Subject: Robotic mower for sports grounds

Hello,

We make grounds-care machines and sell them through dealers to clubs and councils. They are short of staff and want a commercial robotic mower with two cutting discs and a battery swapped in the field. It should find its way by satellite and cameras, with no buried wire. We expect to sell 500 a year.

It must cut at least 450 mm wide and leave no standing strip within that width, at any height from 15 to 90 mm set from the controller. It should not scalp ridges. We want at least 3.5 km/h, slopes of 15 degrees, and 5.3 hours on one pack at an average 190 W. The system is 48 V and the discs turn at 3,000 rpm.

It has to drive straight through an 850 mm gate and stay within 1,100 mm long, 600 mm high and 75 kg. Groundsmen will hose it down, so IPX5.

The public walks on these grounds. The mower must stop when it touches anything, when either end is lifted, and when someone hits a stop button. The discs must then stand within 2 seconds. Nobody should be able to reach a turning blade. We will take it through IEC 60335-2-107.

One person must be able to change the battery without tools. Dealers have ordinary hand tools, and should be able to replace blades, wheels and motors with them.

Our own shop does general machining, fabrication, finishing and assembly. Regular suppliers cover castings, forgings, plastics, rubber, composites, extrusions, springs, gears, printed parts and electronics.

Regards,
Product manager

## Design

I size everything for the full 75 kg. On a 15 degree slope the weight pulls back with 75 x 9.81 x sin 15 = 190 N, and grass adds about 0.08 x 711 = 57 N. Two wheels of 200 mm radius then need 25 N m each. With the battery and drives at the tail I estimate two thirds of the weight on the driven wheels, so a third, 245 N, rests on the nose. For bumps I put all of that on one front wheel and double it, to about 500 N, with an equal blow from a kerb.

**Grass left between two discs**

One disc of 450 mm at 3,000 rpm would have a tip speed of 71 m/s, and one wide disc rides over ridges that two small ones can follow. Two discs it is. Side by side, they leave a strip as wide as the gap between their blades. Overlapping them needs timed drives, which sits badly with discs that float separately. So I stagger them: the spindles stand 257 mm apart across and 74 mm along. With tips on a radius of 131.5 mm, the swaths overlap by 263 - 257 = 6 mm, while the blade circles stay √(257² + 74²) - 263 = 4.4 mm apart. The cut is 520 mm and the tip speed 41 m/s.

Six hardened stainless blades swing on each disc, so they can fold back from a stone. Each disc sits directly on a 160 W motor: 0.5 N m at 3,000 rpm is 157 W. A belt from one motor would have to follow both lift and float.

Both units hang from one 12 mm aluminium carrier on two guide posts. A Tr12x3 screw raises it. The motor's 420 rpm through 70:20 gears gives 120 rpm, or 6 mm/s. Carrier and cutters weigh about 72 N against a rated 400 N. The thread holds by itself while its friction stays above about 0.09, so greased bronze has only a modest margin. If the height creeps in a test with the discs running, the motor needs a brake. Each cutter also floats up 20 mm on two 16 mm rods in ball bushings, and its weight brings it back.

**A nose that follows the ground**

A steered axle cannot turn on the spot, so the two rear wheels drive and steer, and casters carry the nose. Four wheels on a rigid frame would unload a drive wheel on rough ground. The casters therefore sit on a beam that rocks 4 degrees on a 30 mm pin, which moves each one 22 mm up or down. The beam is 40 x 40 x 3 mm square tube. At the pin hole its section modulus is about 4,100 mm³ for upward loads, so 500 N at 320 mm gives 39 MPa. A kerb blow of 500 N bends it the weaker way, with about 1,700 mm³: 94 MPa. Together that is 133 MPa, against a yield of 235 MPa for S235. Repeated bumps could still crack the pin's weld, so its fatigue life has to be worked out.

The wheel gearmotors are rated at 38 N m and 320 degrees a second, which is 4.0 km/h. Their shafts should not carry the mower, so each wheel has its own axle on two 6005 bearings in a housing bolted to the frame. A bump of 490 N with a side force of 250 N at the tread puts 63 N m on the shoulder of the 20 mm axle end: 80 MPa. Even tripled for the sharp corner or the keyseat beyond it, that is 240, under the roughly 500 MPa that quenched and tempered 42CrMo4 bears in reversed bending. The bearings are only 20.8 mm apart, and the outer one then sees about 5 kN against a static rating near 6.5 kN. That is the price of a short housing.

The bumper slides 20 mm on a shelf ahead of the beam, against two springs of 15 N rising to 79 N. They absorb 94 N x 0.02 m = 1.9 J. Near anything it sees, the mower must slow to 0.3 m/s, where 75 kg carries 3.4 J, and the wheel drives must take the rest.

To sense lifting, each caster's stem drops 8 mm when the nose leaves the ground, and the fork moves away from an inductive switch. The switch lies 19 to 59 mm from the stem. A fork whose crown reached only 34 mm would cover 15 of these 40 mm with the caster turned sideways, and might stop the mower falsely. So the crown reaches 48 mm ahead of the stem and behind it, and covers 29 mm. An ultrasonic sensor in the floor watches the tail. These sensors, and two switches that watch the bumper, conduct only while all is well, so a broken lead stops the mower.

**Hosed down, but opened daily**

A folded pan of 2.5 mm S355 carries the axles, lift and nose bracket. It sits in a plastic tub under a shell. At 500 a year and over 800 mm long, these suit vacuum forming in ASA better than steel moulds; they need 1 degree of draft and generous corners, and openings are routed afterwards. Wheels, bumper and head dome are small or ribbed enough to justify injection moulding. The head base is die cast aluminium because it must spread the vision computer's 10 W and form the window rebates. Brackets are laser cut and folded; shafts, bushes and housings are turned. Bearing seats in welded parts are bored after welding.

Foam seals the shell and hatch, grommets close the frame's passages, and a rubber bellows closes the floor around each cutter. A lip seal round the cutter's tube would drag; a bellows does not.

The 48 V, 1 kWh pack stands under a hatch at the tail, held by four wing screws, and has a hand plug. Motors, pack, bearings, switches, cameras and antenna are bought. The stop button opens a 12 V line that drops the main contactor, lets in the wheel brakes and releases relays that short the disc motors through resistors, with no software involved. Cutter leads hang in loops long enough for lift and float. The front switches' leads join under the beam in one cable with an M12 plug.

Assembly starts with the frame in the tub, then the rear bar, nose bracket, front axle and drives. The lift and cutters go in from above, and bellows, guards and discs from below. Deck and boards follow, then the shell with its head, the wheels and the battery. Blades, discs and wheels come off from outside with hex keys and, for the blades' nuts, a spanner. Drive motors need the wheel, its axle unit, the shell and the deck off first. Cutter motors lift out once the disc, its hub, the side guard and the shell are off, and the lift motor comes out with its bridge.

**Where the targets stand**

The model below still lacks the blade guard, skid plates, touch edges, obstacle sensors and a battery with reserve, and they hold up its release.

- Cutting width: met at 520 mm.
- No standing strip: met on straight passes, missed on tight bends. Because of the stagger, right-hand curves of about 0.65 to 3.3 m radius open a strip, and so does crabbing by more than about 5.6 degrees to one side on a slope. The controller must therefore keep mowing passes out of those bends, and run them up and down steep slopes, not across.
- Cutting height: met, 10 to 100 mm. The guard skirts hang 6 mm below the blades, so they run close to the ground at low cuts.
- Scalping: to be tested. The bellows limits float at high cuts, to 8 mm at 100 mm. A ridge between the skirts meets the blades first, so each disc needs a free-turning skid plate below it, its depth found by test.
- Speed: met, 4.0 km/h. Disc speed and voltage: met, 3,000 rpm and 48 V.
- Slope: met for torque, 25 of 38 N m. Grip on wet grass, which needs a coefficient of about 0.52, is to be tested.
- Run time: 1,000 / 190 = 5.3 hours, with no reserve for an ageing pack, which will miss it. A pack of more capacity that still fits the bay has to be chosen within the mass that is left; to be tested.
- Size: met, 967.6 x 757 x 513 mm driving forwards. A caster swung forwards makes it 986 mm long. The touch edges have to fit into the 114 mm that this leaves, and between the posts of the 850 mm gate. Casters swung outwards reach 455 mm from the middle, so it cannot turn within the gate.
- Mass: 67 kg by my tally of pieces. That leaves 8 of the 75 kg for the blade guard, skid plates, touch edges, obstacle sensors and any extra weight of the new pack, which are still to be weighed.
- Finding its way: the head carries a satellite antenna, a receiver and cameras, and no wire is needed; to be tested.
- IPX5: to be tested.
- Stop on touch: missed at the sides and tail, and at the head and the front of the shell for anything that hangs above the bumper, as none of these has a touch switch. At the bumper it is to be tested at 0.3 m/s, and missed for an unseen object at full speed, where 47 J far exceeds the springs. Pressure-sensitive edges must guard the tail, the head, the front of the shell and, outside the wheels, the sides. Braking from full speed down a 15 degree slope takes about 47 / (247 + 57 - 190) = 0.4 m if the driven wheels grip as in the climb, and longer on wet grass, since a descent shifts weight to the nose. That is more than any bumper stroke within the 132 mm of spare length, so obstacle sensors that do not rely on the cameras must slow the mower to 0.3 m/s before it touches anything. Braking tests down a wet slope must set their range.
- Stop on lifting and by button: provided, with lift sensing at both ends; to be tested. The test must turn the casters to every angle, as the flat of the fork covers just half of the switch when they run straight.
- Discs standing within 2 s: I estimate 1.4 s; to be tested.
- Reach to the blades: missed. The skirts cover only the sides, and the discs are open below, ahead and behind. This is the main risk under IEC 60335-2-107, which is itself to be tested. A guard must ring both discs and reach near the ground even at a 90 mm cut. Its gaps, which may pass grass but no hand or foot, its way over ridges, which must not let a foot lift it, and its room beside the casters have to be worked out.
- Battery change without tools: met. Dealer service with hand tools: met.
- 500 a year: the processes suit it; not costed.

design.py (build123d, millimetres) builds the pieces and their assembly, and ends with product, the parts list, where each made piece names the folder of its shop programs. Its other words: bodies: what moves as one, the first standing still; joins: how the copies of a body hold; joints: a tree, each at 0 in the pose drawn; stops: copies that meet at the end of a range; couples: gears, screws, belts and cables; rolls: how it runs on the floor; springs: their two ends; cables: drawn only; order: each copy with the way it comes from, and how far; show: about six seconds of the product at work; along: threaded on before the wire is fixed; yearly: how many are made in a year; spec: the ratings, loads, sizes and flows of such a product; drives: what moves each axis; unit: two parts of one bought reducer or screw. Part 1 of 4:

FILE: design.py
"""Commercial twin-disc robotic mower, battery-swap version. x runs to the tail, the origin lies on the floor under the drive axle."""
import functools
from math import asin, atan2, cos, degrees, radians, sin, tan

from build123d import *


SIDES = (-1, 1)  # left, right
CLEAR = {3: 3.4, 4: 4.5, 5: 5.5, 6: 6.6, 8: 9, 10: 10.5}  # clearance holes for screws
CLINCH = {4: 5.4, 5: 6.4}  # holes for self-clinching nuts
SEAT_PRESS, JOURNAL_PRESS = 0.02, 0.01  # interference of bearing rings, N7 and k5
BUSH_PRESS, BUSH_PLAY = 0.06, 0.1  # greased bronze bushes; pressing them in takes half of the play
GASKET_T, GASKET_GAP, WASHER_T = 1, 0.8, 1  # flat rubber is squeezed by a fifth; bonded sealing washers
PANEL_HOLE, GLAND_HOLE = 22.5, 12.5  # 22 mm operators (IEC 60947-5-1), M12 fittings

# Shell. Outlines are (x, y, corner radius); a half outline is mirrored about the centre line.
WALL = 4  # formed wall; it is drawn even, but the tub's is 2 to 3 at its ports and up to 8 at its flange
DRAFT = 1
TOP, KNEE_X, SLOPE, KNEE_R = 440, -90, 10.4, 80  # level at the tail, falling to the nose from the knee
SHELL_PLAN = [(-615, 114, 20), (-389, 330, 20), (-240, 330, 20), (-165, 248, 20), (245, 248, 32)]
SHELL_EDGE_R, SKIRT_Z, NOSE_Z, TAIL_Z, ARCH_R = 9, 206, 272, 374, 208
RIDGE = [(-550, 92, 356), (-455, 92, 397), (-115, 92, 450), (15, 92, TOP)]  # edge of the raised spine
CHEEK = (-365, 255, 397)
CHEEK_FOOT = [(-380, 281), (-262, 281), (-165, 205)]
SHELL_SCREWS = [(-565, 68), (-499, 180), (-417, 265), (-317, 302), (-224, 279), (-155, 227), (7, 227), (155, 227), (224, 185), (224, 62)]
STOP_AT, STOP_BOSS_D, STOP_BOSS_H = (-87, 165), 46, 7
DIMPLE_AT, DIMPLE_D, DIMPLE_DEPTH = (-86, -165), 42, 6
HATCH_X, HATCH_L, HATCH_W, HATCH_H, HATCH_R, HATCH_WALL, HATCH_GAP = 121, 174, 406, 16, 18, 3, 1.5
COAMING_H, COAMING_DRAFT, OPENING_L, OPENING_W = 11, 20, 110, 340
LATCHES = [(HATCH_X + x, y) for x in (-67, 67) for y in (-102, 102)]
RIVNUT_HOLE, SEAL_GAP, SEAL_T = 7, 2, 3  # the rim's foam seal is squeezed from 3 to 2
HATCH_SEAL_W, HATCH_SEAL_T = 6, 5  # narrow and deep, so that it pushes little and follows the lid
HATCH_SEAL_GAP = HATCH_GAP + HATCH_H - HATCH_WALL - COAMING_H
HATCH_RIB, HATCH_RIB_X = (6, 328, 18), 47  # two ribs hold the ends of the lid down

# Tub
TUB_Z, TUB_FLOOR_R, TUB_LIP_R = 145, 14, 7
TUB_PLAN = [(-520, 112, 30), (-396, 257, 30), (-250, 257, 30), (-200, 206, 30), (204, 206, 22)]
FLANGE_PLAN = [(-580, 80, 20), (-490, 212, 20), (-385, 316, 14), (-245, 316, 14), (-169, 238, 24), (235.5, 238, 24)]
SEAL_PLAN = [(-554, 62, 10), (-490, 173, 10), (-410, 256, 10), (-317, 290, 10), (-232, 269, 10), (-160, 216, 20), (214, 216, 26)]
FITTING_Y, FITTING_Z = 160, 355
BAR_D, BAR_WALL, BAR_X, BAR_Y, BAR_Z = 20, 1.5, 271.6, 172.5, 178
BAR_R = 30
BAR_PLUG_L, BAR_SPIGOT, BAR_GROOVE = 24, 16, (12, 8.4)  # a screw from above bears in the groove of each spigot
BAR_GROMMET_D, PIVOT_GROMMET_D, AXLE_GROMMET_D, GROMMET_GRIP = 28, 52, 80, 0.5  # whatever passes through the tub runs in a grommet
GROUND_AT, GROUND_HOLE = (120, 0), 18.5  # a sensor in the floor sees the ground fall away when the tail is raised
BAR_BLOCK = (20, 25, 40)  # leads the bar's load into the side wall of the pan

# Frame, a welded steel pan inside the tub
PAN_Z, PAN_T, PAN_R = TUB_Z + WALL, 2.5, 3
PAN_FRONT, PAN_REAR, PAN_SIDE, PAN_LIP = -509, 193, 165, 185
PAN_SIDE_X = PAN_REAR - PAN_T - BAR_BLOCK[0]
PAN_FRONT_W, PAN_FRONT_Z, PAN_REAR_W, PAN_REAR_Z, DECK_Z = 96, 262, 186, 200, 246
PAN_PLAN = [(-390, 243, 16), (-256, 243, 16), (-200, PAN_REAR_W, 8)]
FLOOR = PAN_Z + PAN_T
RAIL_W, RAIL_H, RAIL_WALL, RAIL_Y, RAIL_FRONT, CROSS_X = 20, 30, 2, 56, -502, -70
STAY_L, BULKHEAD_X, BULKHEAD_Z = 90, -472, 228
FLOOR_WINDOWS = [(110, 60, 20, -145, 0), *[(*size, 20, x, side * y) for size, x, y in (((120, 100), 20, 72), ((70, 70), 135, 60)) for side in SIDES]]  # length, width, radius, x, y
WALL_WINDOWS = [(90, 46, 15, side * 105, 197) for side in SIDES]
FLOOR_SCREWS = [(x, y) for x in (-125, 130) for y in (-120, 120)]

# Drive wheels
AXLE_Z, TYRE_W, WHEEL_FACE, WHEEL_PHASE = 200, 100, 338.5, 9
TREAD_R, LUG_H, LUGS, LUG_ROWS = 195, 5, 27, 3
RIM_R, RIM_LIP, RIM_W, RIM_DRAFT, RIM_FLANGE = 180, 8, 99, 0.5, 3
DISH_R, DISH_DEPTH, SPOKES, SPOKE_ROOT, SPOKE_TIP = 138, 21, 6, (82, 16), (176, 30)
BOSS_D, CAP_D, CAP_H = 83, 78, 6
WELL_D, WELL_DEPTH, WHEEL_PCD, WHEEL_BOLTS, HUB_PILOT, RIB_DEPTH = 75, 36, 48, 6, 30, 62
HOOK_W, HOOK_T, HOOK_L, HOOK_AT, BARB, WELL_GROOVE_W = 8, 1.6, 10.5, 7.5, 0.55, 3  # four hooks hold the cap in a groove of the well

# Axle units, measured outward from the frame's side wall
HOUSING_D, HOUSING_L, HOUSING_FLANGE, HOUSING_FLANGE_T, GEAR_PCD = 72, 48, 84, 2, 60
AXLE_BEARING, AXLE_BEARINGS_AT, SEAL_AT = (25, 47, 12), (5.2, 26), 40  # 6005
AXLE_D, AXLE_END_D, AXLE_IN, AXLE_SHOULDER, AXLE_OUT = 30, 20, -30, 97, 137
KEY_W, KEY_L, KEY_SEAT, KEYS_AT = 6, 25, 3.5, (-15, 117)  # DIN 6885 A
HUB_L, HUB_D, HUB_NECK, HUB_FLANGE_T, CLAMP_D, CLAMP_T = 36.5, 64, 40, 14, 62, 4

# Front beam and bumper
BEAM_X, BEAM_Z, BEAM, BEAM_WALL, SWIVEL_Y, ROCK = -569, 198, 40, 3, 320, 4
SHELF_L, SHELF_W, SHELF_H, SHELF_WALL, BUMPER_Z = 536, 70, 30, 2, 196
SHELF_X = BEAM_X - BEAM / 2 - SHELF_W / 2
SHELF_HOLES = (-623, 121)
GUSSET_R, GUSSET_TIP_R, GUSSET_L, PLATE_T = 40, 18, 92, 4
BUMPER_FRONT, BUMPER_DEPTH, BUMPER_W, BUMPER_H, BUMPER_WALL, BUMPER_TRAVEL = -686, 44, 757, 38, 3.5, 20
BUMPER_BOLT, BUMPER_SLEEVE, SPRING_Y = (-651, 250), (9, 31.5), 180
SLOT_W = BUMPER_SLEEVE[0] + 1.6  # room for the plastic to grow and shrink by 35 K
CUP_D, CUP_BORE, CUP_DEPTH, CUP_L, CUP_DRAIN, PEG_D, PEG_L, BUMPER_RIBS = 23, 19, 24, 26, 4, 13, 8, (312, 345)
BUMPER_SPRING, SENSE_GAP = (1.9, 18), 1.5  # wire and outside diameter; from an inductive switch to its target
LEAD_Y, SPLITTER_Y, CLIPS_Y, CLIP_HOLE = 85, 110, (-205, -100, 25, 205), 5  # the switches' leads run under the beam
NOSE_X, NOSE_W, NOSE_Z0, NOSE_Z1, NOSE_T = -528, 200, 165, 280, 6  # rear face of the nose plate
NOSE_BOLTS = [(y, z) for y in (-82, 82) for z in (178, 243)]
HOOD_FRONT, HOOD_W, HOOD_R, HOOD_Z, HOOD_T = -603, 124, 24, 230, 2
PIN_D, PIVOT_X, PIVOT_L, PIVOT_D, PIVOT_BORE, PIVOT_PLAY = 30, -543, 80, 44, 36, 0.6
BUFFER_Y, BUFFER_D, BUFFER_H = 46, 30, 8

# Casters
SWIVEL_D, SWIVEL_Z, SWIVEL_H, SWIVEL_CAP_H = 56, 172, 74, 4
SWIVEL_BEARING, SWIVEL_BEARINGS_AT = (20, 42, 12), (7, 43)  # 6004
STEM_D, STEM_FLANGE = 17, (26, 2)  # the stem slides in a flanged bush that is pressed through both inner rings
DROP = 8  # off the ground each caster slides so far down, away from a switch under the beam
DROP_SWITCH, DROP_SWITCH_AT, DROP_SCREWS, SPLITTER_SCREWS = (20, 40, 8), 39, (3, 15), (-15, 15)
CAP_BORE, CAP_RING, CAP_GROOVE = 44, (40, 2), (40.8, -5, 2.7)  # the cap's O-ring, and its groove: diameter, lower flank, width
FORK_TOP, FORK_W, FORK_BEND, TRAIL = 168, 94, 4, 59
SWIVELS = (20, 15)
FORK_LEG = [(-48, FORK_TOP), (-48, 132, 30), (42, 54, 26), (84, 54, 24), (84, 104, 24), (48, 150, 6), (48, FORK_TOP)]  # its crown covers the drop switch at every angle of the caster by half or more
CASTER_R, CASTER_W, CASTER_HUB_R, CASTER_SEAT_R, CASTER_PCD, CASTER_BLOCKS = 76, 78, 64, 58, 88, 24
CASTER_BEARING, CASTER_BEARING_AT, CASTER_WALL = (10, 30, 9), 28, 3.5  # 6200

# Sensor head, about the middle of its seam
HEAD_AT, HEAD_TILT = (-413, 0, 457), -4
HEAD_R, DOME_H, DOME_EDGE_R, HEAD_WALL, BOWL_H, BOWL_R, SNOUT_W = 106, 56, 42, 2.5, 34, 78, 124
SNOUT_X, SNOUT_DRAFT, PANE_T = -86, 3, 2
SNOUT_WALL, PANE_LEDGE = 4, 2  # the panes are bonded in rebates
HEAD_RING, SPIGOT_H, SPIGOT_WALL, GROUND_T = (200, 3), 3.6, 1.6, 1  # the dome slides over an O-ring on the base's spigot, under the ground plane
STEREO_WINDOW, COLOUR_WINDOW = (17, -15, 76, 16, 7.9), (-43, -18, 24, 22, 3)  # y, z, width, height, radius
DOME_SCREW_R, DOME_SCREW_ANGLES = 93, (60, 120, 240, 300)
PEDESTAL_X, PEDESTAL_D, PEDESTAL_BORE, PEDESTAL_PCD, HEAD_LEAD_HOLE = 30, 96, 60, 78, 24
TIE_MOUNT, TIES_X = (19, 3), (90, 200)  # side and height; along the ridge from the pedestal, where they hold the head's lead above the lift's gears
HEAD_FOOT, HEAD_FOOT_T = (116, 128, 14, -10), 2  # length, width, radius, x
SINK_X, SINK_L, SINK_W, SINK_H, SINK_SCREW_Y, SINK_TAP = -70.5, 44, 86, 12, 37, 9

# Cutter units, measured up from the plane of the blades
CUT, CUT_LOW, CUT_HIGH, FLOAT = 85, 10, 100, 20
DISC_X, DISC_Y, DISC_R, DISC_T, DISC_RISE, DISC_BEND = -320, 128.5, 113, 2, 8, 3
STAGGER = 37  # the left spindle stands so far ahead of the lift and the right one so far behind it: the swaths overlap, and the blades cannot meet
SPINDLES = [(DISC_X + side * STAGGER, side * DISC_Y) for side in SIDES]
BLADES, BLADE_R, BLADE_L, BLADE_W, BLADE_T, BLADE_HEEL, BLADE_BEVEL = 6, 104, 36.5, 18, 0.8, 9.3, 20
DISC_HUB_D, DISC_PCD, DISC_HUB_Z = 44, 32, 11
GUARD_Z, GUARD_T, GUARD_EDGE, GUARD_DROP, GUARD_L = 20, 3, 139.5, 29, 190
SEAT_Z = GUARD_Z + GUARD_T
SLEEVE_D, SLEEVE_WALL, SEAT_T, MOTOR_PCD, MOTOR_PILOT = 90, 3, 7, 58, 25
YOKE_Z, THICK, STOUT, ROD_X, ROD_D, ROD_SEAT, CARRIER_Z = 146, 8, 12, 65, 16, 6, 178
LINEAR_D, LINEAR_L, LINEAR_FLANGE, LINEAR_FLANGE_T, LINEAR_PCD, LINEAR_GRIP = 28, 70, 37, 6, 38, 1.9  # LMK16LUU
BOOT_Y, BOOT_R, BOOT_SCREW_R, BOOT_SCREW_COUNT, BOOT_OUT, RING_T = 131, 114, 106, 8, 61, 2
BOOT_AT, LOBE_R, LOBE_SCREW_X = (-STAGGER, BOOT_Y - DISC_Y), 94, 86  # from its spindle: the middle of a boot's flange, abreast of the lift, and its lobe round the bellows
BOOT_T, BOOT_GAP, BOOT_WALL, BOOT_IN, BOOT_FOLDS, BOOT_SEAT, RING_BORE, FLOOR_HOLE = 2, 1.6, 1.2, 47.5, 5, 72, 150, 140

# Lift
POST_X, POST_D, POST_BASE, POST_SEAT, POST_SOCKET, LIFT_MOTOR_X, LIFT_LEAD = 90, 16, 28, 4, 3, 45, 3
BUSH_D, BUSH_L, BUSH_FLANGE, BUSH_FLANGE_T = 20, 44, 26, 3
UPPER_SWITCH_AT, LOWER_SWITCH_AT = (-50, 0), (-46, -RAIL_Y)  # in the bridge over the carrier, and in the carrier over a rail
FOOT_L, FOOT_W, FOOT_WAIST, FOOT_STUD_Y, BRIDGE_L, BRIDGE_W = 216, 76, 36, 30, 210, 50
POST_STEP_Z = CUT_LOW + CARRIER_Z
BRIDGE_Z = CUT_HIGH + CARRIER_Z + BUSH_L
LIFT_BEARING, LIFT_SEAT, NUT_PCD, LIFT_MOTOR_PCD = (8, 22, 7), 5.5, 30, 31  # 608
JOURNAL_SLIP, LIFT_END_PLAY = 0.01, 0.5  # the lower bearing locates the screw, the upper one slides on a g6 journal
MODULE, GEAR_TEETH, PINION_TEETH, GEAR_W, GEAR_HUB_L = 1, 70, 20, 8, 8

# Deck, battery and boards
DECK_X0, DECK_X1, DECK_Y, DECK_T = -180, 176, 184, 2
DECK_SCREW_Y, COVER_SCREWS_X, TRAY_SCREWS_X = 177, (-151, -45), (85, 157)
BATTERY = (104, 324, 170)
TRAY_H, TRAY_WALL_W, TRAY_TAB = 90, 260, (40, 26)
LOOM_Y, LOOM_Z, LOOM_TAB, LOOM_STUD_Y = -94, 360, (64, 127), 21.5  # the shell's leads end in one plug, reached through the empty battery bay
PAD_W, PAD_H, PAD_Y = 30, 46, 102  # the hatch squeezes these pads by a quarter onto the battery
COVER_X0, COVER_X1, COVER_Y, COVER_H = -161, -35, 164, 56
BOARD_T, STANDOFF_H = 1.6, 8
DRIVER_SIZE, DRIVER_HOLES = (76, 100), [(x, y) for x in (-33, 33) for y in (-45, 45)]
MAIN_SIZE, MAIN_HOLES = (156, 100), [(x, y) for x in (-73, 0, 73) for y in (-45, 45)]
BRAKE_SIZE, BRAKE_HOLES = (100, 130), [(x, y) for x in (-45, 45) for y in (-60, 60)]
DRIVERS_AT, MAIN_AT = [(x, y) for x in (-138, -58) for y in (-105, 105)], (-98, 0)
COVER_X, DUMP_Y = (COVER_X0 + COVER_X1) / 2, 112  # the brake board and its dump resistor stand on the cover
CONTACTOR_AT, FUSE_AT, BUS_AT, DECK_GROMMETS = (14, 25), (14, 97), (14, -55), [(52, -145), (52, 145), (52, -15)]
UNIT_SCREW_Y = 24
DRIVER_PORTS = {"power": (30, -24), "phases": (-30, -18), "sensors": (-31, 22), "bus": (31, 22)}
MAIN_PORTS = {"lift": (-71, -30), "ends": (-71, -10), "front": (-71, 10), "relays": (-71, 30), "power": (70, -31), "shell": (71, -9), "coil": (71, 11), "button": (71, 21), "ground": (71, 32),
              "bus 1": (-34, -43), "bus 2": (-34, 43), "bus 3": (34, -43), "bus 4": (34, 43)}
BRAKE_PORTS = {"driver 1": (-42, -45), "motor 1": (-42, -23), "coil": (-44, 0), "motor 2": (-42, 23), "driver 2": (-42, 45), "power": (43, -16), "dump": (43, 16)}


def outline(corners, plane=Plane.XY):
    """A face with straight sides through corners (u, v) or (u, v, radius)."""
    points, runs = [Vector(*c[:2]) for c in corners], []
    for k, corner in enumerate(corners):
        p, r = points[k], corner[2] if len(corner) > 2 else 0
        a, b = (points[k - 1] - p).normalized(), (points[(k + 1) % len(points)] - p).normalized()
        half = radians(a.get_angle(b)) / 2
        runs.append([p + a * (r / tan(half)), p + (a + b).normalized() * (r / sin(half) - r), p + b * (r / tan(half))] if r else [p])
    edges = []
    for run, following in zip(runs, runs[1:] + runs[:1]):
        if len(run) == 3:
            edges.append(Edge.make_three_point_arc(*run))
        if (run[-1] - following[0]).length > 1e-6:
            edges.append(Edge.make_line(run[-1], following[0]))
    return plane * Face(Wire(edges))


def both(half):
    """The whole outline, anticlockwise, from its half on +y, listed from nose to tail."""
    return [(c[0], -c[1], *c[2:]) for c in half] + half[::-1]


def inset(corners, by):
    """An anticlockwise outline with its sides moved in."""
    points, moved = [Vector(*c[:2]) for c in corners], []
    for k, corner in enumerate(corners):
        a, b = (points[k] - points[k - 1]).normalized(), (points[(k + 1) % len(points)] - points[k]).normalized()
        p = points[k] + Vector(-a.Y - b.Y, a.X + b.X) * (by / (1 + a.dot(b)))
        r = corner[2] if len(corner) > 2 else 0
        moved.append((p.X, p.Y, r and max(r - by if a.cross(b).Z > 0 else r + by, 0.5)))
    return moved


def oblong(length, width, r=0, x=0, y=0):
    return [(x + i * length / 2, y + j * width / 2, r) for i, j in ((-1, -1), (1, -1), (1, 1), (-1, 1))]


def ring_of(diameter, count, start=0):
    return [(diameter / 2 * cos(radians(start + 360 * k / count)), diameter / 2 * sin(radians(start + 360 * k / count))) for k in range(count)]


def mirrored(spots):
    return [(x, side * y) for x, y in spots for side in SIDES]


def level(z):
    return Plane.XY.offset(z)


def turned(profile):
    """A solid of revolution about z from corners (radius, z) or (radius, z, corner radius)."""
    return Solid.revolve(outline(profile, Plane.XZ), 360, Axis.Z)


def bore(place, diameter, z0, z1):
    """A cylinder along the z of a place."""
    return place * Solid.make_cylinder(diameter / 2, z1 - z0, level(z0))


def folded(path, t, r, plane, reach):
    """Bent sheet: path is one face of it, the metal lies t to its left; r is the inside radius; it reaches so far to each side of the plane."""
    points, near, far = [Vector(*p) for p in path], [], []
    for k, p in enumerate(points):
        a = (p - points[k - 1]).normalized() if k else (points[1] - p).normalized()
        b = (points[k + 1] - p).normalized() if k < len(points) - 1 else a
        q, turn = p + Vector(-a.Y - b.Y, a.X + b.X) * (t / (1 + a.dot(b))), a.cross(b).Z
        near.append((p.X, p.Y, 0 if a == b else r + t * (turn > 0)))
        far.append((q.X, q.Y, 0 if a == b else r + t * (turn < 0)))
    return Solid.extrude(outline(near + far[::-1], plane.offset(-reach)), plane.z_dir * 2 * reach)


def rim_z(x):
    return TOP - max(KNEE_X - x, 0) * tan(radians(SLOPE))


def on_rim(x, y, lift=0):
    """A place square to the shell's rim."""
    return Location((x, y, rim_z(x)), (0, -SLOPE * (x < KNEE_X), 0)) * Pos(0, 0, lift)


def tub_wall(side, z, lift=0):
    """A place on the outside of the tub's nose (-1) or tail (1) wall, z pointing out."""
    x = TUB_PLAN[0 if side < 0 else -1][0] + side * (z - TUB_Z) * tan(radians(DRAFT))
    return Location((x, 0, z), (0, side * (90 + DRAFT), 0)) * Pos(0, 0, lift)


ALONG_X = Rot(0, 90, 0)
RIDGE_SLOPE = degrees(atan2(RIDGE[2][2] - RIDGE[1][2], RIDGE[2][0] - RIDGE[1][0]))
HEAD = Location(HEAD_AT, (0, HEAD_TILT, 0))
PEDESTAL_TOP = HEAD * Pos(PEDESTAL_X, 0, -BOWL_H)
RIDGE_PLANE = Plane(Location(RIDGE[1], (0, -RIDGE_SLOPE, 0)))
PEDESTAL_H = round(RIDGE_PLANE.to_local_coords(PEDESTAL_TOP.position).Z / cos(radians(RIDGE_SLOPE + HEAD_TILT)), 2)
PEDESTAL_FOOT = Pos(0, 0, -PEDESTAL_H) * Rot(0, -RIDGE_SLOPE - HEAD_TILT, 0)
PEDESTAL_END = Pos(0, 0, GASKET_GAP) * PEDESTAL_FOOT * Pos(0, 0, 2 * GASKET_GAP + HEAD_FOOT_T)  # a gasket lies at each end, and one under the foot
SCREW_PLACES = [on_rim(x, y) for x, y in mirrored(SHELL_SCREWS)]
FLANGE_DROP = WALL + SEAL_GAP
FITTINGS = [Pos(0, side * FITTING_Y) * tub_wall(1, FITTING_Z) for side in SIDES]
FRONT_SOCKET, BREATHER = Pos(0, LEAD_Y) * tub_wall(-1, 305), Pos(0, -LEAD_Y) * tub_wall(-1, 305)
BAR_ENDS = [Pos(PAN_REAR, side * BAR_Y, BAR_Z) * ALONG_X for side in SIDES]
NOSE_PLACES = [Pos(NOSE_X, y, z) * ALONG_X for y, z in NOSE_BOLTS]
PIVOT = Pos(PIVOT_X, 0, BEAM_Z) * ALONG_X
AXLES = [Location((0, side * PAN_SIDE, AXLE_Z), (-side * 90, 0, 0)) for side in SIDES]
BAR_PORTS = [Pos(0, side * BAR_Y) * tub_wall(1, BAR_Z) for side in SIDES]
SPACER_PORTS, PIVOT_PORT = [Pos(0, y) * tub_wall(-1, z) for y, z in NOSE_BOLTS], tub_wall(-1, BEAM_Z)
AXLE_PORTS = [Location((0, side * (TUB_PLAN[-1][1] + (AXLE_Z - TUB_Z) * tan(radians(DRAFT))), AXLE_Z), (-side * (90 + DRAFT), 0, 0)) for side in SIDES]
BOOT_HOLES = [(LOBE_SCREW_X, BOOT_AT[1])] + [(BOOT_AT[0] + x, BOOT_AT[1] + y) for x, y in ring_of(2 * BOOT_SCREW_R, BOOT_SCREW_COUNT)[1:]]
BOOT_SCREWS = [(x + side * u, y + side * v) for side, (x, y) in zip(SIDES, SPINDLES) for u, v in BOOT_HOLES]
DECK_SCREWS = mirrored([(x, DECK_SCREW_Y) for x in COVER_SCREWS_X + TRAY_SCREWS_X])
STANDOFFS = [(x + u, y + v) for x, y in DRIVERS_AT for u, v in DRIVER_HOLES] + [(MAIN_AT[0] + u, MAIN_AT[1] + v) for u, v in MAIN_HOLES]
UNIT_SCREWS = [(x, y + side * UNIT_SCREW_Y) for x, y in (CONTACTOR_AT, FUSE_AT, BUS_AT) for side in SIDES]
DUMP_SCREWS = [(0, DUMP_Y + side * UNIT_SCREW_Y) for side in SIDES]


# ---- Shell, tub and hatch: vacuum formed, the first two in hollow tools, then routed and drilled

def under_rim(drop):
    """All that lies more than drop below the rim."""
    side = [(-700, 100), (320, 100), (320, TOP), (KNEE_X, TOP, KNEE_R), (-700, rim_z(-700))]
    return Solid.extrude(outline(inset(side, drop), Plane.XZ.offset(-420)), (0, -840, 0))


def crown(skin):
    """The faceted rise in the middle of the shell."""
    nose, brow, peak, tail = RIDGE
    front, rear, waist = [(x, y, rim_z(x)) for x, y in CHEEK_FOOT]
    flip = lambda p: (p[0], -p[1], p[2])
    facets = [(nose, brow, flip(nose)), (brow, peak, flip(brow)), (peak, tail, flip(peak))]
    for facet in ((nose, brow, CHEEK), (brow, peak, CHEEK), (CHEEK, front, rear), (peak, rear, waist)):
        facets += [facet, tuple(map(flip, facet))]
    solid = Solid.make_box(610, 600, 200, Plane((-570, -300, 300)))
    for a, b, c in ([Vector(p) for p in facet] for facet in facets):
        up = (b - a).cross(c - a).normalized()
        solid = solid.split(Plane(a, z_dir=up if up.Z > 0 else -up).offset(-skin), Keep.BOTTOM)
    return solid


@functools.cache
def shell_body(skin, bottom=SKIRT_Z):
    """The shell filled solid; skin = WALL gives the room under it."""
    plan = inset(both(SHELL_PLAN), skin - (SKIRT_Z - bottom) * tan(radians(DRAFT)))
    coaming = inset(oblong(HATCH_L, HATCH_W, HATCH_R, HATCH_X), HATCH_WALL + 3.2 + skin / cos(radians(COAMING_DRAFT)) - 6 * tan(radians(COAMING_DRAFT)))
    with BuildPart() as body:
        extrude(outline(plan, level(bottom)), TOP + 20 - bottom, taper=DRAFT)
        add(under_rim(skin), mode=Mode.INTERSECT)
        fillet([e for e in body.edges() if e.bounding_box().min.Z > 300], SHELL_EDGE_R - skin)
        add(crown(skin) & Solid.extrude(outline(inset(plan, 30), level(290)), (0, 0, 200)))
        extrude(outline(coaming, level(TOP - 6)), COAMING_H + 6 - skin, taper=COAMING_DRAFT)
        fillet(body.edges(Select.NEW), 8 + skin)
        fillet([e for e in body.edges() if abs(e.center().Z - TOP - COAMING_H + skin) < 1e-3], 8 - skin)
        boss = [(-9, -18), (STOP_BOSS_D / 2 + 14, -18), (STOP_BOSS_D / 2 - 4, STOP_BOSS_H, 7), (-9, STOP_BOSS_H)]
        dimple = [(-9, 0), (DIMPLE_D / 2 - 6, 0, 4), (DIMPLE_D / 2 + 16, 14), (-9, 14)]
        with Locations((*STOP_AT, TOP)):
            add(turned([(0, skin - 18), inset(boss, skin)[1], inset(boss, skin)[2], (0, STOP_BOSS_H - skin)]))
        fillet(body.edges(Select.NEW), 4 + skin)
        with Locations((*DIMPLE_AT, TOP - DIMPLE_DEPTH)):
            add(turned([(0, -skin), *inset(dimple, -skin)[1:3], (0, 14 + skin)]), mode=Mode.SUBTRACT)
    return body.part


SHELL_HOLES = [  # place on the outer face, diameter
    *[(place, CLEAR[5]) for place in SCREW_PLACES],
    *[(Pos(x, y, TOP + COAMING_H), RIVNUT_HOLE) for x, y in LATCHES],
    *[(PEDESTAL_TOP * PEDESTAL_FOOT * Pos(x, y), CLEAR[4]) for x, y in ring_of(PEDESTAL_PCD, 4)],
    (PEDESTAL_TOP * PEDESTAL_FOOT, HEAD_LEAD_HOLE),
    (Pos(*STOP_AT, TOP + STOP_BOSS_H), PANEL_HOLE),
    (Pos(*DIMPLE_AT, TOP - DIMPLE_DEPTH), GLAND_HOLE),
]
ARCH_ANGLE = degrees(asin((TAIL_Z - AXLE_Z) / ARCH_R))
SKIRT_FRONT = [(SHELL_PLAN[0][0] - 10, NOSE_Z), (SHELL_PLAN[0][0] + 5.5, NOSE_Z, 12), (SHELL_PLAN[1][0], SKIRT_Z)]


def make_shell():
    with BuildPart() as shell:
        add(shell_body(0))
        add(shell_body(WALL, SKIRT_Z - 10), mode=Mode.SUBTRACT)
        with BuildSketch(Plane.XZ):  # the skirt rises to the nose, over the wheels and along the tail
            add(outline(SKIRT_FRONT[::-1] + [(SKIRT_FRONT[0][0], SKIRT_Z)]))
            with Locations((0, AXLE_Z)):
                Circle(ARCH_R)
            add(outline([(0, AXLE_Z), (300, AXLE_Z), (300, TAIL_Z), (0, TAIL_Z)]))
        extrude(amount=400, both=True, mode=Mode.SUBTRACT)
        extrude(outline(oblong(OPENING_L, OPENING_W, 8, HATCH_X), level(TOP)), 20, mode=Mode.SUBTRACT)
        add([bore(place, d, -WALL - 2, 2) for place, d in SHELL_HOLES], mode=Mode.SUBTRACT)
    return shell.part


@functools.cache
def tub_body(skin):
    """The tub filled solid, under a slab that carries its flange; skin = WALL gives the room in it."""
    rise = TOP + 30 - TUB_Z
    plan = inset(both(TUB_PLAN), skin - rise * tan(radians(DRAFT)))
    with BuildPart() as body:
        extrude(outline(plan, level(TOP + 30)), rise - skin, dir=(0, 0, -1), taper=DRAFT)
        fillet(body.edges().group_by(Axis.Z)[0], TUB_FLOOR_R - skin)
        add(Solid.make_box(920, 720, 190, Plane((-630, -360, TOP - 150))) - under_rim(FLANGE_DROP + WALL - skin))
        fillet(body.edges(Select.NEW), TUB_LIP_R + skin)
    return body.part


TUB_HOLES = [  # place on the outer face, diameter
    *[(place * Pos(0, 0, -FLANGE_DROP), RIVNUT_HOLE) for place in SCREW_PLACES],
    *[(Location((x, y, TUB_Z), (180, 0, 0)), CLEAR[4]) for x, y in BOOT_SCREWS + FLOOR_SCREWS],
    *[(place, PANEL_HOLE) for place in FITTINGS],
    *[(place, GLAND_HOLE) for place in (FRONT_SOCKET, BREATHER)],
    (Location((*GROUND_AT, TUB_Z), (180, 0, 0)), GROUND_HOLE),
    *[(place, BAR_GROMMET_D) for place in BAR_PORTS + SPACER_PORTS],
    (PIVOT_PORT, PIVOT_GROMMET_D),
]


def make_tub():
    with BuildPart() as tub:
        add(tub_body(0))
        add(tub_body(WALL), mode=Mode.SUBTRACT)
        extrude(outline(both(FLANGE_PLAN)), TOP, mode=Mode.INTERSECT)
        add([bore(place, d, -WALL - 3, 1) for place, d in TUB_HOLES], mode=Mode.SUBTRACT)
        add([bore(Pos(x, y), FLOOR_HOLE, TUB_Z, PAN_Z) for x, y in SPINDLES], mode=Mode.SUBTRACT)
        add([bore(place, AXLE_GROMMET_D, -WALL - 1, 1) for place in AXLE_PORTS], mode=Mode.SUBTRACT)
    return tub.part


def hatch_body(skin, below=0):
    with BuildPart() as body:
        extrude(outline(inset(oblong(HATCH_L, HATCH_W, HATCH_R), skin - below * tan(radians(5))), level(-below)), HATCH_H + below - skin, taper=5)
        fillet(body.edges().group_by(Axis.Z)[-1], 5 - skin)
    return body.part


def make_hatch():
    with BuildPart() as hatch:
        add(hatch_body(0))
        add(hatch_body(HATCH_WALL), mode=Mode.SUBTRACT)
        with Locations(*[(x - HATCH_X, y, HATCH_H) for x, y in LATCHES]):
            Hole(CLEAR[5] / 2)
    return hatch.part


def make_rim_seal(front):
    """Half of the foam seal on the tub's flange, lying flat; the halves butt at the knee."""
    stretch = 1 / cos(radians(SLOPE)) if front else 1
    flat = lambda corners: [((c[0] - KNEE_X) * stretch, *c[1:]) for c in corners]
    with BuildPart() as seal:
        with BuildSketch():
            add(outline(flat(inset(both(FLANGE_PLAN), 1))))
            add(outline(flat(both(SEAL_PLAN))), mode=Mode.SUBTRACT)
            with Locations(*flat(mirrored(SHELL_SCREWS))):
                Circle(5.5, mode=Mode.SUBTRACT)
            with Locations((-0.6 if front else 0.6, 0)):
                Rectangle(800, 800, align=(Align.MAX if front else Align.MIN, Align.CENTER), mode=Mode.INTERSECT)
        extrude(amount=SEAL_T)
    return seal.part


def make_front_seal():
    return make_rim_seal(True)


def make_rear_seal():
    return make_rim_seal(False)


def make_hatch_seal():
    inner = oblong(OPENING_L + 1, OPENING_W + 1, 8.5)
    with BuildPart() as seal:
        with BuildSketch():
            add(outline(inset(inner, -HATCH_SEAL_W)))
            add(outline(inner), mode=Mode.SUBTRACT)
        extrude(amount=HATCH_SEAL_T)
    return seal.part


def make_hatch_rib():
    return plate(oblong(*HATCH_RIB[:2]), HATCH_RIB[2])


def make_rear_bar():
    leg = BAR_X - PAN_REAR
    with BuildPart() as bar:
        with BuildLine() as path:
            FilletPolyline((0, -BAR_Y), (leg, -BAR_Y), (leg, BAR_Y), (0, BAR_Y), radius=BAR_R)
        with BuildSketch(Plane((0, -BAR_Y, 0), z_dir=(1, 0, 0))):
            Circle(BAR_D / 2)
            Circle(BAR_D / 2 - BAR_WALL, mode=Mode.SUBTRACT)
        sweep(path=path.line)
    return bar.part


# ---- Drive wheels: z points outward, 0 is the outer face

def rim_radius(z):
    return RIM_R - z * tan(radians(RIM_DRAFT))


@functools.cache
def wheel_body(skin):
    """The wheel filled solid from behind; skin = WALL gives the room in it."""
    dish = [(0, -RIM_W - 10), (rim_radius(-RIM_W - 10), -RIM_W - 10), (RIM_R, 0, 2), (RIM_R - RIM_LIP, 0), (DISH_R, -DISH_DEPTH, 10), (0, 4 - DISH_DEPTH)]
    moved = inset(dish, skin)
    (x0, y0), (x1, y1), lean = SPOKE_ROOT, SPOKE_TIP, 24
    spread = DISH_DEPTH * tan(radians(lean)) - skin / cos(radians(lean))
    foot = inset([(x0, -y0, 9), (x1 + 20, -y1 - 3), (x1 + 20, y1 + 3), (x0, y0, 9)], -spread)
    with BuildPart() as spoke:
        extrude(outline(foot, level(-DISH_DEPTH - 6)), DISH_DEPTH + 4 - skin, taper=lean)
        Cylinder(RIM_R - RIM_LIP + 1, 100, mode=Mode.INTERSECT)
    with BuildPart() as body:
        add(turned([(0, -RIM_W - 10), (moved[1][0], -RIM_W - 10), *moved[2:5], (0, moved[5][1])]))
        with PolarLocations(0, SPOKES):
            add(spoke.part)
    return body.part


WELL_FLOOR = WELL_DEPTH + WALL
RIM_FLANGE_PROFILE = [(RIM_R - 1, -RIM_W), (RIM_R + 1 + RIM_FLANGE, -RIM_W), (RIM_R + 1 + RIM_FLANGE, 3 - RIM_W), (RIM_R - 1, 3 - RIM_W)]
WELL_OUTSIDE = [(0, -WELL_FLOOR), (BOSS_D / 2 - 0.9, -WELL_FLOOR, 6), (BOSS_D / 2 - 0.2, -DISH_DEPTH), (BOSS_D / 2 - 0.2, 4 - DISH_DEPTH), (BOSS_D / 2 - 0.5, -CAP_H), (0, -CAP_H)]
HOOK_R = WELL_D / 2 - 0.2
WELL_GROOVE = 2 * (HOOK_R + BARB + 0.25), -CAP_H - HOOK_AT + 0.05 - WELL_GROOVE_W  # diameter, lower flank; it is cut after moulding
WELL_INSIDE = [(0, -WELL_DEPTH), (WELL_D / 2 - 0.6, -WELL_DEPTH, 2), (WELL_D / 2, -CAP_H), (WELL_D / 2, 1), (0, 1)]


@functools.cache
def wheel_room():
    """The hollow behind the wheel's face, less hub and ribs."""
    with BuildPart() as room:
        add(wheel_body(WALL))
        add(turned(WELL_OUTSIDE), mode=Mode.SUBTRACT)
        with BuildPart(mode=Mode.PRIVATE) as rib:
            extrude(outline([(-1.4, 0), (-0.8, -RIB_DEPTH), (0.8, -RIB_DEPTH), (1.4, 0)], Plane.YZ), RIM_R, dir=(1, 0, 0))
            extrude(outline([(BOSS_D / 2 - 3, 0), (BOSS_D / 2 - 3, 4 - WELL_FLOOR), (90, -RIB_DEPTH), (RIM_R, -RIB_DEPTH), (RIM_R, 0)], Plane.XZ), 5, both=True, mode=Mode.INTERSECT)
        with PolarLocations(0, 2 * SPOKES):
            add(rib.part, mode=Mode.SUBTRACT)
    return room.part


def wheel_moulding():
    with BuildPart() as wheel:
        add(wheel_body(0))
        split(bisect_by=level(-RIM_W))
        add([turned(RIM_FLANGE_PROFILE), turned(WELL_OUTSIDE)])
        add([wheel_room(), turned(WELL_INSIDE)], mode=Mode.SUBTRACT)
        with Locations(level(-WELL_DEPTH)):
            Hole(HUB_PILOT / 2 + 0.15, WALL)
            with PolarLocations(WHEEL_PCD / 2, WHEEL_BOLTS):
                Hole(CLEAR[6] / 2, WALL)
    return wheel.part


def make_wheel():
    return with_holes(wheel_moulding(), bore(Pos(0, 0, WELL_GROOVE[1]), WELL_GROOVE[0], 0, WELL_GROOVE_W))


def make_tyre():
    step, row = RIM_R + 1.2 + RIM_FLANGE, TYRE_W / LUG_ROWS
    lug = [(TREAD_R - 1, -6.8), (TREAD_R + LUG_H, -3, 1), (TREAD_R + LUG_H, 3, 1), (TREAD_R - 1, 6.8)]
    with BuildPart() as tyre:
        add(turned([(RIM_R, 0), (rim_radius(3 - RIM_W), 3 - RIM_W), (step, 3 - RIM_W), (step, -TYRE_W), (TREAD_R, -TYRE_W), (TREAD_R, 0)]))
        for k in range(LUG_ROWS):
            with PolarLocations(0, LUGS, 360 / LUGS * k / LUG_ROWS - 90 - WHEEL_PHASE):
                add(Solid.extrude(outline(lug, level(-k * row)), (0, 0, -row)))
    return tyre.part


CAP_OUTSIDE = [(0, 0), (CAP_D / 2, 0), (CAP_D / 2 - 0.1, CAP_H, 2), (0, CAP_H)]


def make_wheel_cap():
    back = HOOK_R - HOOK_T
    hook = [(back + 0.15, -HOOK_L), (HOOK_R - 0.4, -HOOK_L), (HOOK_R + BARB, -HOOK_AT - 0.8), (HOOK_R + BARB, -HOOK_AT), (HOOK_R, -HOOK_AT), (HOOK_R, 0), (back, 0)]
    with BuildPart() as cap:
        add(turned(CAP_OUTSIDE))
        add(turned([(0, 0), (back, 0), (back - 0.1, CAP_H - 2.5, 1), (0, CAP_H - 2.5)]), mode=Mode.SUBTRACT)
        with BuildPart(mode=Mode.PRIVATE) as one:
            add(turned(hook))
            extrude(outline(oblong(CAP_D / 2, HOOK_W, 0, CAP_D / 2)), HOOK_L, dir=(0, 0, -1), taper=1, mode=Mode.INTERSECT)
        with PolarLocations(0, 4):
            add(one.part)
    return cap.part


# ---- Front beam: welded steel

def square_tube(width, height, wall, length, plane):
    """Hollow section that reaches half its length to each side of a plane."""
    section = oblong(width, height, 1.5 * wall)
    return Solid.extrude(outline(section, plane.offset(-length / 2)) - outline(inset(section, wall), plane.offset(-length / 2)), plane.z_dir * length)


BEAM_L = 2 * SWIVEL_Y - 40
BEAM_TAPS = [side * (SWIVEL_Y - DROP_SWITCH_AT - y) for side in SIDES for y in DROP_SCREWS] + [SPLITTER_Y + y for y in SPLITTER_SCREWS]
SLOT_X = BUMPER_BOLT[0] + BUMPER_TRAVEL / 2 - SHELF_X


def make_beam():
    with BuildPart() as beam:
        add(square_tube(BEAM, BEAM, BEAM_WALL, BEAM_L + 4, Plane.XZ))
        with Locations((0, -SWIVEL_Y), (0, SWIVEL_Y)):
            Cylinder(SWIVEL_D / 2 + 0.1, BEAM, mode=Mode.SUBTRACT)
        add(bore(ALONG_X, PIN_D + 0.1, -BEAM, BEAM), mode=Mode.SUBTRACT)
        add([bore(Pos(0, y), d, -BEAM, 0) for places, d in ((BEAM_TAPS, 3), (CLIPS_Y, CLIP_HOLE)) for y in places], mode=Mode.SUBTRACT)
    return beam.part


def make_shelf():
    with BuildPart() as shelf:
        add(square_tube(SHELF_W, SHELF_H, SHELF_WALL, SHELF_L, Plane.XZ))
        with BuildSketch():
            with Locations(*mirrored([(SLOT_X, BUMPER_BOLT[1])])):
                RectangleRounded(BUMPER_TRAVEL + BUMPER_SLEEVE[0], SLOT_W, BUMPER_SLEEVE[0] / 2)
            with Locations(*mirrored([(SHELF_HOLES[0] - SHELF_X, SHELF_HOLES[1])])):
                Circle(5)
        extrude(amount=SHELF_H, both=True, mode=Mode.SUBTRACT)
        add([bore(Pos(0, side * SPRING_Y) * ALONG_X, CUP_D, -SHELF_W, 0) for side in SIDES], mode=Mode.SUBTRACT)
    return shelf.part


def make_shelf_end():
    return plate(oblong(SHELF_W - 1, SHELF_H - 1, 2.5), PLATE_T, [(BUMPER_BOLT[0] - SHELF_X, 0, 8)])


def make_gusset():
    lean = asin((GUSSET_R - GUSSET_TIP_R) / GUSSET_L)
    with BuildPart() as gusset:
        with BuildSketch():
            Circle(GUSSET_R)
            with Locations((0, -GUSSET_L)):
                Circle(GUSSET_TIP_R)
            flank = [(GUSSET_TIP_R * cos(lean), -GUSSET_L - GUSSET_TIP_R * sin(lean)), (GUSSET_R * cos(lean), -GUSSET_R * sin(lean))]
            add(outline(flank + [(-x, y) for x, y in flank[::-1]]))
            Circle(SWIVEL_D / 2 + 0.1, mode=Mode.SUBTRACT)
        extrude(amount=PLATE_T)
    return gusset.part


def make_hood():
    depth = NOSE_X - NOSE_T - HOOD_FRONT
    with BuildPart() as hood:
        add(folded([(depth, HOOD_W / 2), (0, HOOD_W / 2), (0, -HOOD_W / 2), (depth, -HOOD_W / 2)], HOOD_T, HOOD_R - HOOD_T, Plane.XY, (NOSE_Z1 - HOOD_Z) / 2))
    return hood.part


def bumper_body(skin):
    """The bumper filled solid, drafted towards its face at x = 0."""
    lean, back = tan(radians(0.6)), BUMPER_DEPTH + 10
    plan = [(0, 318, 70), (17, BUMPER_W / 2 - 0.4, 12), (back, BUMPER_W / 2 + 0.2)]
    side = [(-5, BUMPER_H / 2 - 5 * lean - skin), (back, BUMPER_H / 2 + back * lean - skin)]
    with BuildPart() as body:
        extrude(outline(inset(both(plan), skin)), BUMPER_H, both=True)
        extrude(outline(both(side), Plane.XZ), BUMPER_W, both=True, mode=Mode.INTERSECT)
        fillet([e for e in body.edges() if e.bounding_box().size.Z < 2 and e.center().X < back - 5], 4.5 - skin)
    return body.part

@functools.cache
def bumper_room():
    """The hollow behind the bumper's face, less ribs and spring pegs."""
    with BuildPart() as room:
        add(bumper_body(BUMPER_WALL))
        for side in SIDES:
            for y in BUMPER_RIBS:
                extrude(outline([(0, side * y - 1.2), (BUMPER_DEPTH - 2, side * y - 0.7), (BUMPER_DEPTH - 2, side * y + 0.7), (0, side * y + 1.2)]), BUMPER_H, both=True, mode=Mode.SUBTRACT)
            with Locations(Pos(BUMPER_WALL, side * SPRING_Y) * ALONG_X):
                add(turned([(PEG_D / 2 - 2.4, -1), (PEG_D / 2 + 0.2, -1), (PEG_D / 2, PEG_L), (PEG_D / 2 - 2.2, PEG_L)]), mode=Mode.SUBTRACT)
    return room.part


def make_bumper():
    with BuildPart() as bumper:
        add(bumper_body(0))
        split(bisect_by=Plane.YZ.offset(BUMPER_DEPTH), keep=Keep.BOTTOM)
        add(bumper_room(), mode=Mode.SUBTRACT)
        with Locations(*mirrored([(BUMPER_BOLT[0] - BUMPER_FRONT, BUMPER_BOLT[1])])):
            Hole(CLEAR[6] / 2)
    return bumper.part


# ---- Casters

def make_fork():
    with BuildPart() as fork:
        add(folded([(FORK_W / 2, 40), (FORK_W / 2, FORK_TOP), (-FORK_W / 2, FORK_TOP), (-FORK_W / 2, 40)], PLATE_T, FORK_BEND, Plane.YZ, 100))
        extrude(outline(FORK_LEG, Plane.XZ), FORK_W, both=True, mode=Mode.INTERSECT)
        add([bore(Pos(), 12.2, 0, FORK_TOP), bore(Pos(TRAIL, 0, CASTER_R) * Rot(90, 0, 0), CLEAR[10], -FORK_W, FORK_W)], mode=Mode.SUBTRACT)
    return fork.part


CASTER_HALF = CASTER_W / 2
CASTER_TYRE_PROFILE = [(CASTER_SEAT_R + 0.6, CASTER_HALF - 4), (CASTER_SEAT_R, 0), (CASTER_SEAT_R + 0.6, 4 - CASTER_HALF), (CASTER_HUB_R + 0.2, 4 - CASTER_HALF), (CASTER_HUB_R + 0.2, -CASTER_HALF),
                       (CASTER_R, -CASTER_HALF, 9), (CASTER_R, CASTER_HALF, 9), (CASTER_HUB_R + 0.2, CASTER_HALF), (CASTER_HUB_R + 0.2, CASTER_HALF - 4)]


def make_caster_tyre():
    with BuildPart() as tyre:
        add(turned(CASTER_TYRE_PROFILE))
        with BuildPart(mode=Mode.PRIVATE) as grooves:  # one pitch of the zigzag tread
            for row, z in enumerate((-26, -9, 9, 26)):
                with BuildSketch(Plane.YZ.offset(CASTER_R - 2)):
                    with Locations((0, z)):
                        Rectangle(3, 14, rotation=32 * (-1) ** row)
                extrude(amount=2.2, taper=-35)
        with PolarLocations(0, CASTER_BLOCKS):
            add(grooves.part, mode=Mode.SUBTRACT)
    return tyre.part


def caster_hub_body():
    with BuildPart() as body:
        add(turned([(0, 0), (CASTER_SEAT_R, 0), (CASTER_SEAT_R + 0.6, CASTER_HALF - 4), (CASTER_HUB_R, CASTER_HALF - 4), (CASTER_HUB_R - 0.05, CASTER_HALF), (0, CASTER_HALF)]))
    return body.part


@functools.cache
def caster_hub_room():
    """The hollow between barrel, bearing boss and screw bosses."""
    top, boss = CASTER_HALF - CASTER_WALL, CASTER_BEARING[1] / 2 + CASTER_WALL
    with BuildPart() as room:
        add(turned([(boss - 0.5, -1), (CASTER_SEAT_R - 3, -1), (CASTER_SEAT_R - 3.5, top, 1), (boss, top, 1)]))
        with PolarLocations(CASTER_PCD / 2, 4):
            add(turned([(0, -1), (6.3, -1), (6.9, top + 1), (0, top + 1)]), mode=Mode.SUBTRACT)
        with PolarLocations(0, 4, 45):
            add(Solid.extrude(outline([(-0.7, 8), (0.7, 8), (1.1, top + 1), (-1.1, top + 1)], Plane.YZ), (CASTER_R, 0, 0)), mode=Mode.SUBTRACT)
    return room.part


CASTER_SEAT = CASTER_BEARING[1] - 3 * SEAT_PRESS
CASTER_BORE = [(0, -1), (14.3, -1), (14.3, 0), (13.5, CASTER_BEARING_AT - 3), (13.5, CASTER_BEARING_AT), (CASTER_SEAT / 2, CASTER_BEARING_AT), (CASTER_SEAT / 2, CASTER_HALF - 1), (15.6, CASTER_HALF), (15.6, CASTER_HALF + 1), (0, CASTER_HALF + 1)]
CASTER_WEB = 4


def caster_screw_way(nut):
    """A well for a screw's head or, hexagonal, for its nut; turned face to face, each half has two of each."""
    with BuildPart() as way:
        with BuildSketch(level(CASTER_HALF + 1)):
            RegularPolygon(4.6, 6) if nut else Circle(4.3)
        extrude(amount=CASTER_WEB - CASTER_HALF - 1, taper=0.6)
        Cylinder(CLEAR[4] / 2, 2 * CASTER_WEB + 2)
    return way.part


def make_caster_hub():
    with BuildPart() as hub:
        add(caster_hub_body())
        add([caster_hub_room(), turned(CASTER_BORE)], mode=Mode.SUBTRACT)
        for k, spot in enumerate(ring_of(CASTER_PCD, 4)):
            with Locations(spot):
                add(caster_screw_way(k % 2), mode=Mode.SUBTRACT)
    return hub.part


# ---- Sensor head

def dome_body(skin):
    side = HEAD_R - DOME_EDGE_R
    crown_r = (side ** 2 + DOME_H ** 2 - DOME_EDGE_R ** 2) / (2 * (DOME_H - DOME_EDGE_R))
    meet = asin(side / (crown_r - DOME_EDGE_R))
    joint = (side + (DOME_EDGE_R - skin) * sin(meet), (DOME_EDGE_R - skin) * cos(meet))
    with BuildPart() as body:
        with BuildSketch(Plane.XZ):
            with BuildLine():
                RadiusArc((HEAD_R - skin, 0), joint, skin - DOME_EDGE_R)
                RadiusArc(joint, (0, DOME_H - skin), skin - crown_r)
                Polyline((0, DOME_H - skin), (0, 0), (HEAD_R - skin, 0))
            make_face()
        revolve(axis=Axis.Z)
    return body.part


DOME_SCREWS = [(DOME_SCREW_R * cos(radians(a)), DOME_SCREW_R * sin(radians(a))) for a in DOME_SCREW_ANGLES]
DOME_SEAT_R = HEAD_RING[0] / 2 + HEAD_RING[1]
SPIGOT_R, GROUND_TOP = DOME_SEAT_R - 0.8 * HEAD_RING[1], SPIGOT_H + GROUND_T


@functools.cache
def dome_room():
    with BuildPart() as room:
        add(dome_body(HEAD_WALL))
        add(turned([(0, 0), (DOME_SEAT_R + 0.4, 0), (DOME_SEAT_R, 1), (DOME_SEAT_R - 1, DOME_H), (0, DOME_H)]), mode=Mode.INTERSECT)
        with Locations(*DOME_SCREWS):
            add(turned([(1.4, GROUND_TOP), (3.5, GROUND_TOP), (3.85, 36), (1.05, 36)]), mode=Mode.SUBTRACT)
    return room.part


def make_dome():
    with BuildPart() as dome:
        add(dome_body(0))
        add(dome_room(), mode=Mode.SUBTRACT)
    return dome.part


def snout_x(z):
    return SNOUT_X - z * tan(radians(SNOUT_DRAFT))


@functools.cache
def bowl_body(skin):
    """The head's base filled solid: a bowl whose front is drawn down into a flat snout for the cameras."""
    floor = skin - BOWL_H
    with BuildPart() as body:
        add(turned([(0, 0), (0, floor), (BOWL_R + 17 - 0.7 * skin, floor, 24 - skin), (HEAD_R - 1.05 * skin, 0)]))
        with BuildPart() as snout:
            add(turned([(0, 0), (0, floor), (HEAD_R - 3 - skin, floor, 4 - skin), (HEAD_R - 0.5 - skin, 0)]))
            extrude(outline(oblong(HEAD_R, SNOUT_W - 2 * skin, 0, -HEAD_R / 2 - 10)), BOWL_H + 1, dir=(0, 0, -1), taper=SNOUT_DRAFT, mode=Mode.INTERSECT)
        ledge, front = skin - HEAD_WALL, SNOUT_WALL if skin else 0
        extrude(outline([(-2 * HEAD_R, ledge), (-2 * HEAD_R, -2 * BOWL_H), *[(snout_x(z) + front, z) for z in (-2 * BOWL_H, ledge)]], Plane.XZ), HEAD_R, both=True, mode=Mode.SUBTRACT)
    return body.part


def window_way(window):
    """The opening of a window, and the rebate that its pane lies in."""
    y, z, width, height, r = window
    prism = lambda by: Solid.extrude(outline(inset(oblong(width, height, r, y, z), by), Plane.YZ.offset(SNOUT_X + 8)), (-40, 0, 0))
    ledge = Plane(Location((snout_x(z), y, z), (0, 90 - SNOUT_DRAFT, 0))).offset(PANE_T)
    return [prism(PANE_LEDGE), prism(0).split(ledge, Keep.BOTTOM)]


HEAD_FLOOR = HEAD_WALL - BOWL_H
COMPUTER_SCREWS = mirrored([(SINK_X + SINK_L / 2, SINK_SCREW_Y)])
CAMERA_X = -74
CAMERA_SCREWS = [(CAMERA_X, y) for y in (-40, 0, 40)]
BOWL_HOLES = [*[(PEDESTAL_X + x, y, CLEAR[4]) for x, y in ring_of(PEDESTAL_PCD, 4, 45)], *[(x, y, CLEAR[3]) for x, y in COMPUTER_SCREWS + CAMERA_SCREWS], (PEDESTAL_X + 8, 0, HEAD_LEAD_HOLE)]
WELL_SEAT = SPIGOT_H - 3
SCREW_WELL = [(0, SPIGOT_H + 1), (0, -BOWL_H), (4.4, -BOWL_H), (3.4, WELL_SEAT), (1.95, WELL_SEAT), (1.75, SPIGOT_H + 1)]


@functools.cache
def bowl_room():
    with BuildPart() as room:
        add([bowl_body(HEAD_WALL), bore(Pos(), 2 * SPIGOT_R, 0, SPIGOT_H)])
        extrude(Face(Wire.make_circle(SPIGOT_R - SPIGOT_WALL, level(SPIGOT_H))), BOWL_H + SPIGOT_H, dir=(0, 0, -1), taper=DRAFT, mode=Mode.INTERSECT)
        for angle in DOME_SCREW_ANGLES:  # bosses that run into the wall
            extrude(Rot(0, 0, angle) * outline(oblong(30, 12, 5.9, DOME_SCREW_R + 9), level(SPIGOT_H)), BOWL_H + SPIGOT_H, dir=(0, 0, -1), taper=-DRAFT, mode=Mode.SUBTRACT)
    return room.part


def bowl_openings():
    """What the outer half of the die forms: screw wells and the holes in the floor."""
    return [*[Pos(x, y) * turned(SCREW_WELL) for x, y in DOME_SCREWS], *[bore(Pos(x, y), d, -BOWL_H, HEAD_FLOOR) for x, y, d in BOWL_HOLES]]


def make_head_base():
    """Aluminium: the computer lies on its floor, and the whole bowl sheds its heat."""
    with BuildPart() as base:
        add([bowl_body(0), turned([(0, 0), (SPIGOT_R, 0), (SPIGOT_R - SPIGOT_H * tan(radians(DRAFT)), SPIGOT_H), (0, SPIGOT_H)])])
        add([bowl_room(), *bowl_openings(), *window_way(STEREO_WINDOW), *window_way(COLOUR_WINDOW)], mode=Mode.SUBTRACT)
    return base.part


def make_window(window):
    with BuildPart() as pane:
        extrude(outline(inset(oblong(*window[2:]), 0.25)), PANE_T)
    return pane.part


def make_stereo_window():
    return make_window(STEREO_WINDOW)


def make_colour_window():
    return make_window(COLOUR_WINDOW)


def make_pedestal():
    with BuildPart() as pedestal:
        add(turned([(PEDESTAL_BORE / 2, 0), (PEDESTAL_BORE / 2, -40), (PEDESTAL_D / 2, -40), (PEDESTAL_D / 2, 0)]))
        split(bisect_by=Plane(PEDESTAL_END))
        add([bore(Pos(x, y), 4, -40, 0) for x, y in ring_of(PEDESTAL_PCD, 4, 45)], mode=Mode.SUBTRACT)
        add([bore(PEDESTAL_END * Pos(x, y), 4, -1, 40) for x, y in ring_of(PEDESTAL_PCD, 4)], mode=Mode.SUBTRACT)
    return pedestal.part


def make_head_foot():
    return plate(oblong(*HEAD_FOOT), HEAD_FOOT_T, sized(ring_of(PEDESTAL_PCD, 4), CLEAR[4]) + [(0, 0, HEAD_LEAD_HOLE + 6)])


SINK_FINS, SINK_PITCH, SINK_FIN, SINK_BASE = 12, 4.8, 1.8, 3
SINK_LAND = (SINK_FINS + 1) * SINK_PITCH / 2 - SINK_FIN / 2
SINK_SECTION = [(SINK_W / 2, 0), (-SINK_W / 2, 0), (-SINK_W / 2, -SINK_H),
                *[(-SINK_LAND + k * SINK_PITCH + u, z) for k in range(SINK_FINS + 1)
                  for u, z in ((0, -SINK_H), (0, -SINK_BASE), (SINK_PITCH - SINK_FIN, -SINK_BASE), (SINK_PITCH - SINK_FIN, -SINK_H))], (SINK_W / 2, -SINK_H)]


def make_heat_sink():
    with BuildPart() as sink:
        extrude(outline(SINK_SECTION, Plane.YZ), SINK_L / 2, both=True)
        with Locations(*mirrored([(0, SINK_SCREW_Y)])):
            Hole(1.5, SINK_TAP)
    return sink.part


# ---- Cutter guard and boot

def make_guard():
    x0, x1 = -GUARD_L / 2 - STAGGER, GUARD_L / 2 - STAGGER  # the skirts of both guards stand abreast
    plan = [(-48, -52, 25), (48, -52, 25), (GUARD_L / 2, 70, 15), (x1, GUARD_EDGE - 20, 10), (x1, GUARD_EDGE), (x0, GUARD_EDGE), (x0, 70, 15)]
    skirt = [(x0, GUARD_T - GUARD_DROP, 8), (x1, GUARD_T - GUARD_DROP, 8), (x1, 5), (x0, 5)]
    with BuildPart() as guard:
        add(folded([(GUARD_EDGE, GUARD_T - GUARD_DROP), (GUARD_EDGE, GUARD_T), (-60, GUARD_T)], GUARD_T, GUARD_T, Plane.YZ, GUARD_L))
        extrude(outline(plan), GUARD_DROP, both=True, mode=Mode.INTERSECT)
        extrude(outline(skirt, Plane.XZ), 2 * GUARD_EDGE, both=True, mode=Mode.INTERSECT)
        Hole(MOTOR_PILOT / 2 + 1)
        with PolarLocations(MOTOR_PCD / 2, 4, 45):
            Hole(CLEAR[4] / 2)
    return guard.part


BOOT_H = TUB_Z - CUT - SEAT_Z  # its folds open to 112 at the lowest cut


def boot_folds():
    """The inner face of the bellows, from the floor of the tub down to the guard."""
    pitch, inner, outer = (BOOT_H - BOOT_WALL) / BOOT_FOLDS, 3 * BOOT_WALL + 0.1, BOOT_WALL + 0.1
    slope = (pitch - inner - outer) / 2
    fold = [(BOOT_IN, 0), (BOOT_IN, inner), (BOOT_OUT - BOOT_WALL, inner + slope), (BOOT_OUT - BOOT_WALL, pitch - slope)]
    return [(FLOOR_HOLE / 2 + 1, 0), *[(r, -k * pitch - down) for k in range(BOOT_FOLDS) for r, down in fold], (SLEEVE_D / 2, BOOT_WALL - BOOT_H)]


def boot_flange(opening):
    """The pear-shaped face that a boot's upper flange and its ring share, about the spindle."""
    middle = Vector(BOOT_AT)
    lean = degrees(asin((BOOT_R - LOBE_R) / middle.length))
    a, b = [middle.normalized().rotate(Axis.Z, side * (90 + lean)) for side in SIDES]
    with BuildSketch() as flange:
        Circle(LOBE_R)
        with Locations(BOOT_AT):
            Circle(BOOT_R)
        Polygon(a * LOBE_R, middle + a * BOOT_R, middle + b * BOOT_R, b * LOBE_R, align=None)
        Circle(opening / 2, mode=Mode.SUBTRACT)
        with Locations(*BOOT_HOLES):
            Circle(CLEAR[4] / 2, mode=Mode.SUBTRACT)
    return flange.sketch
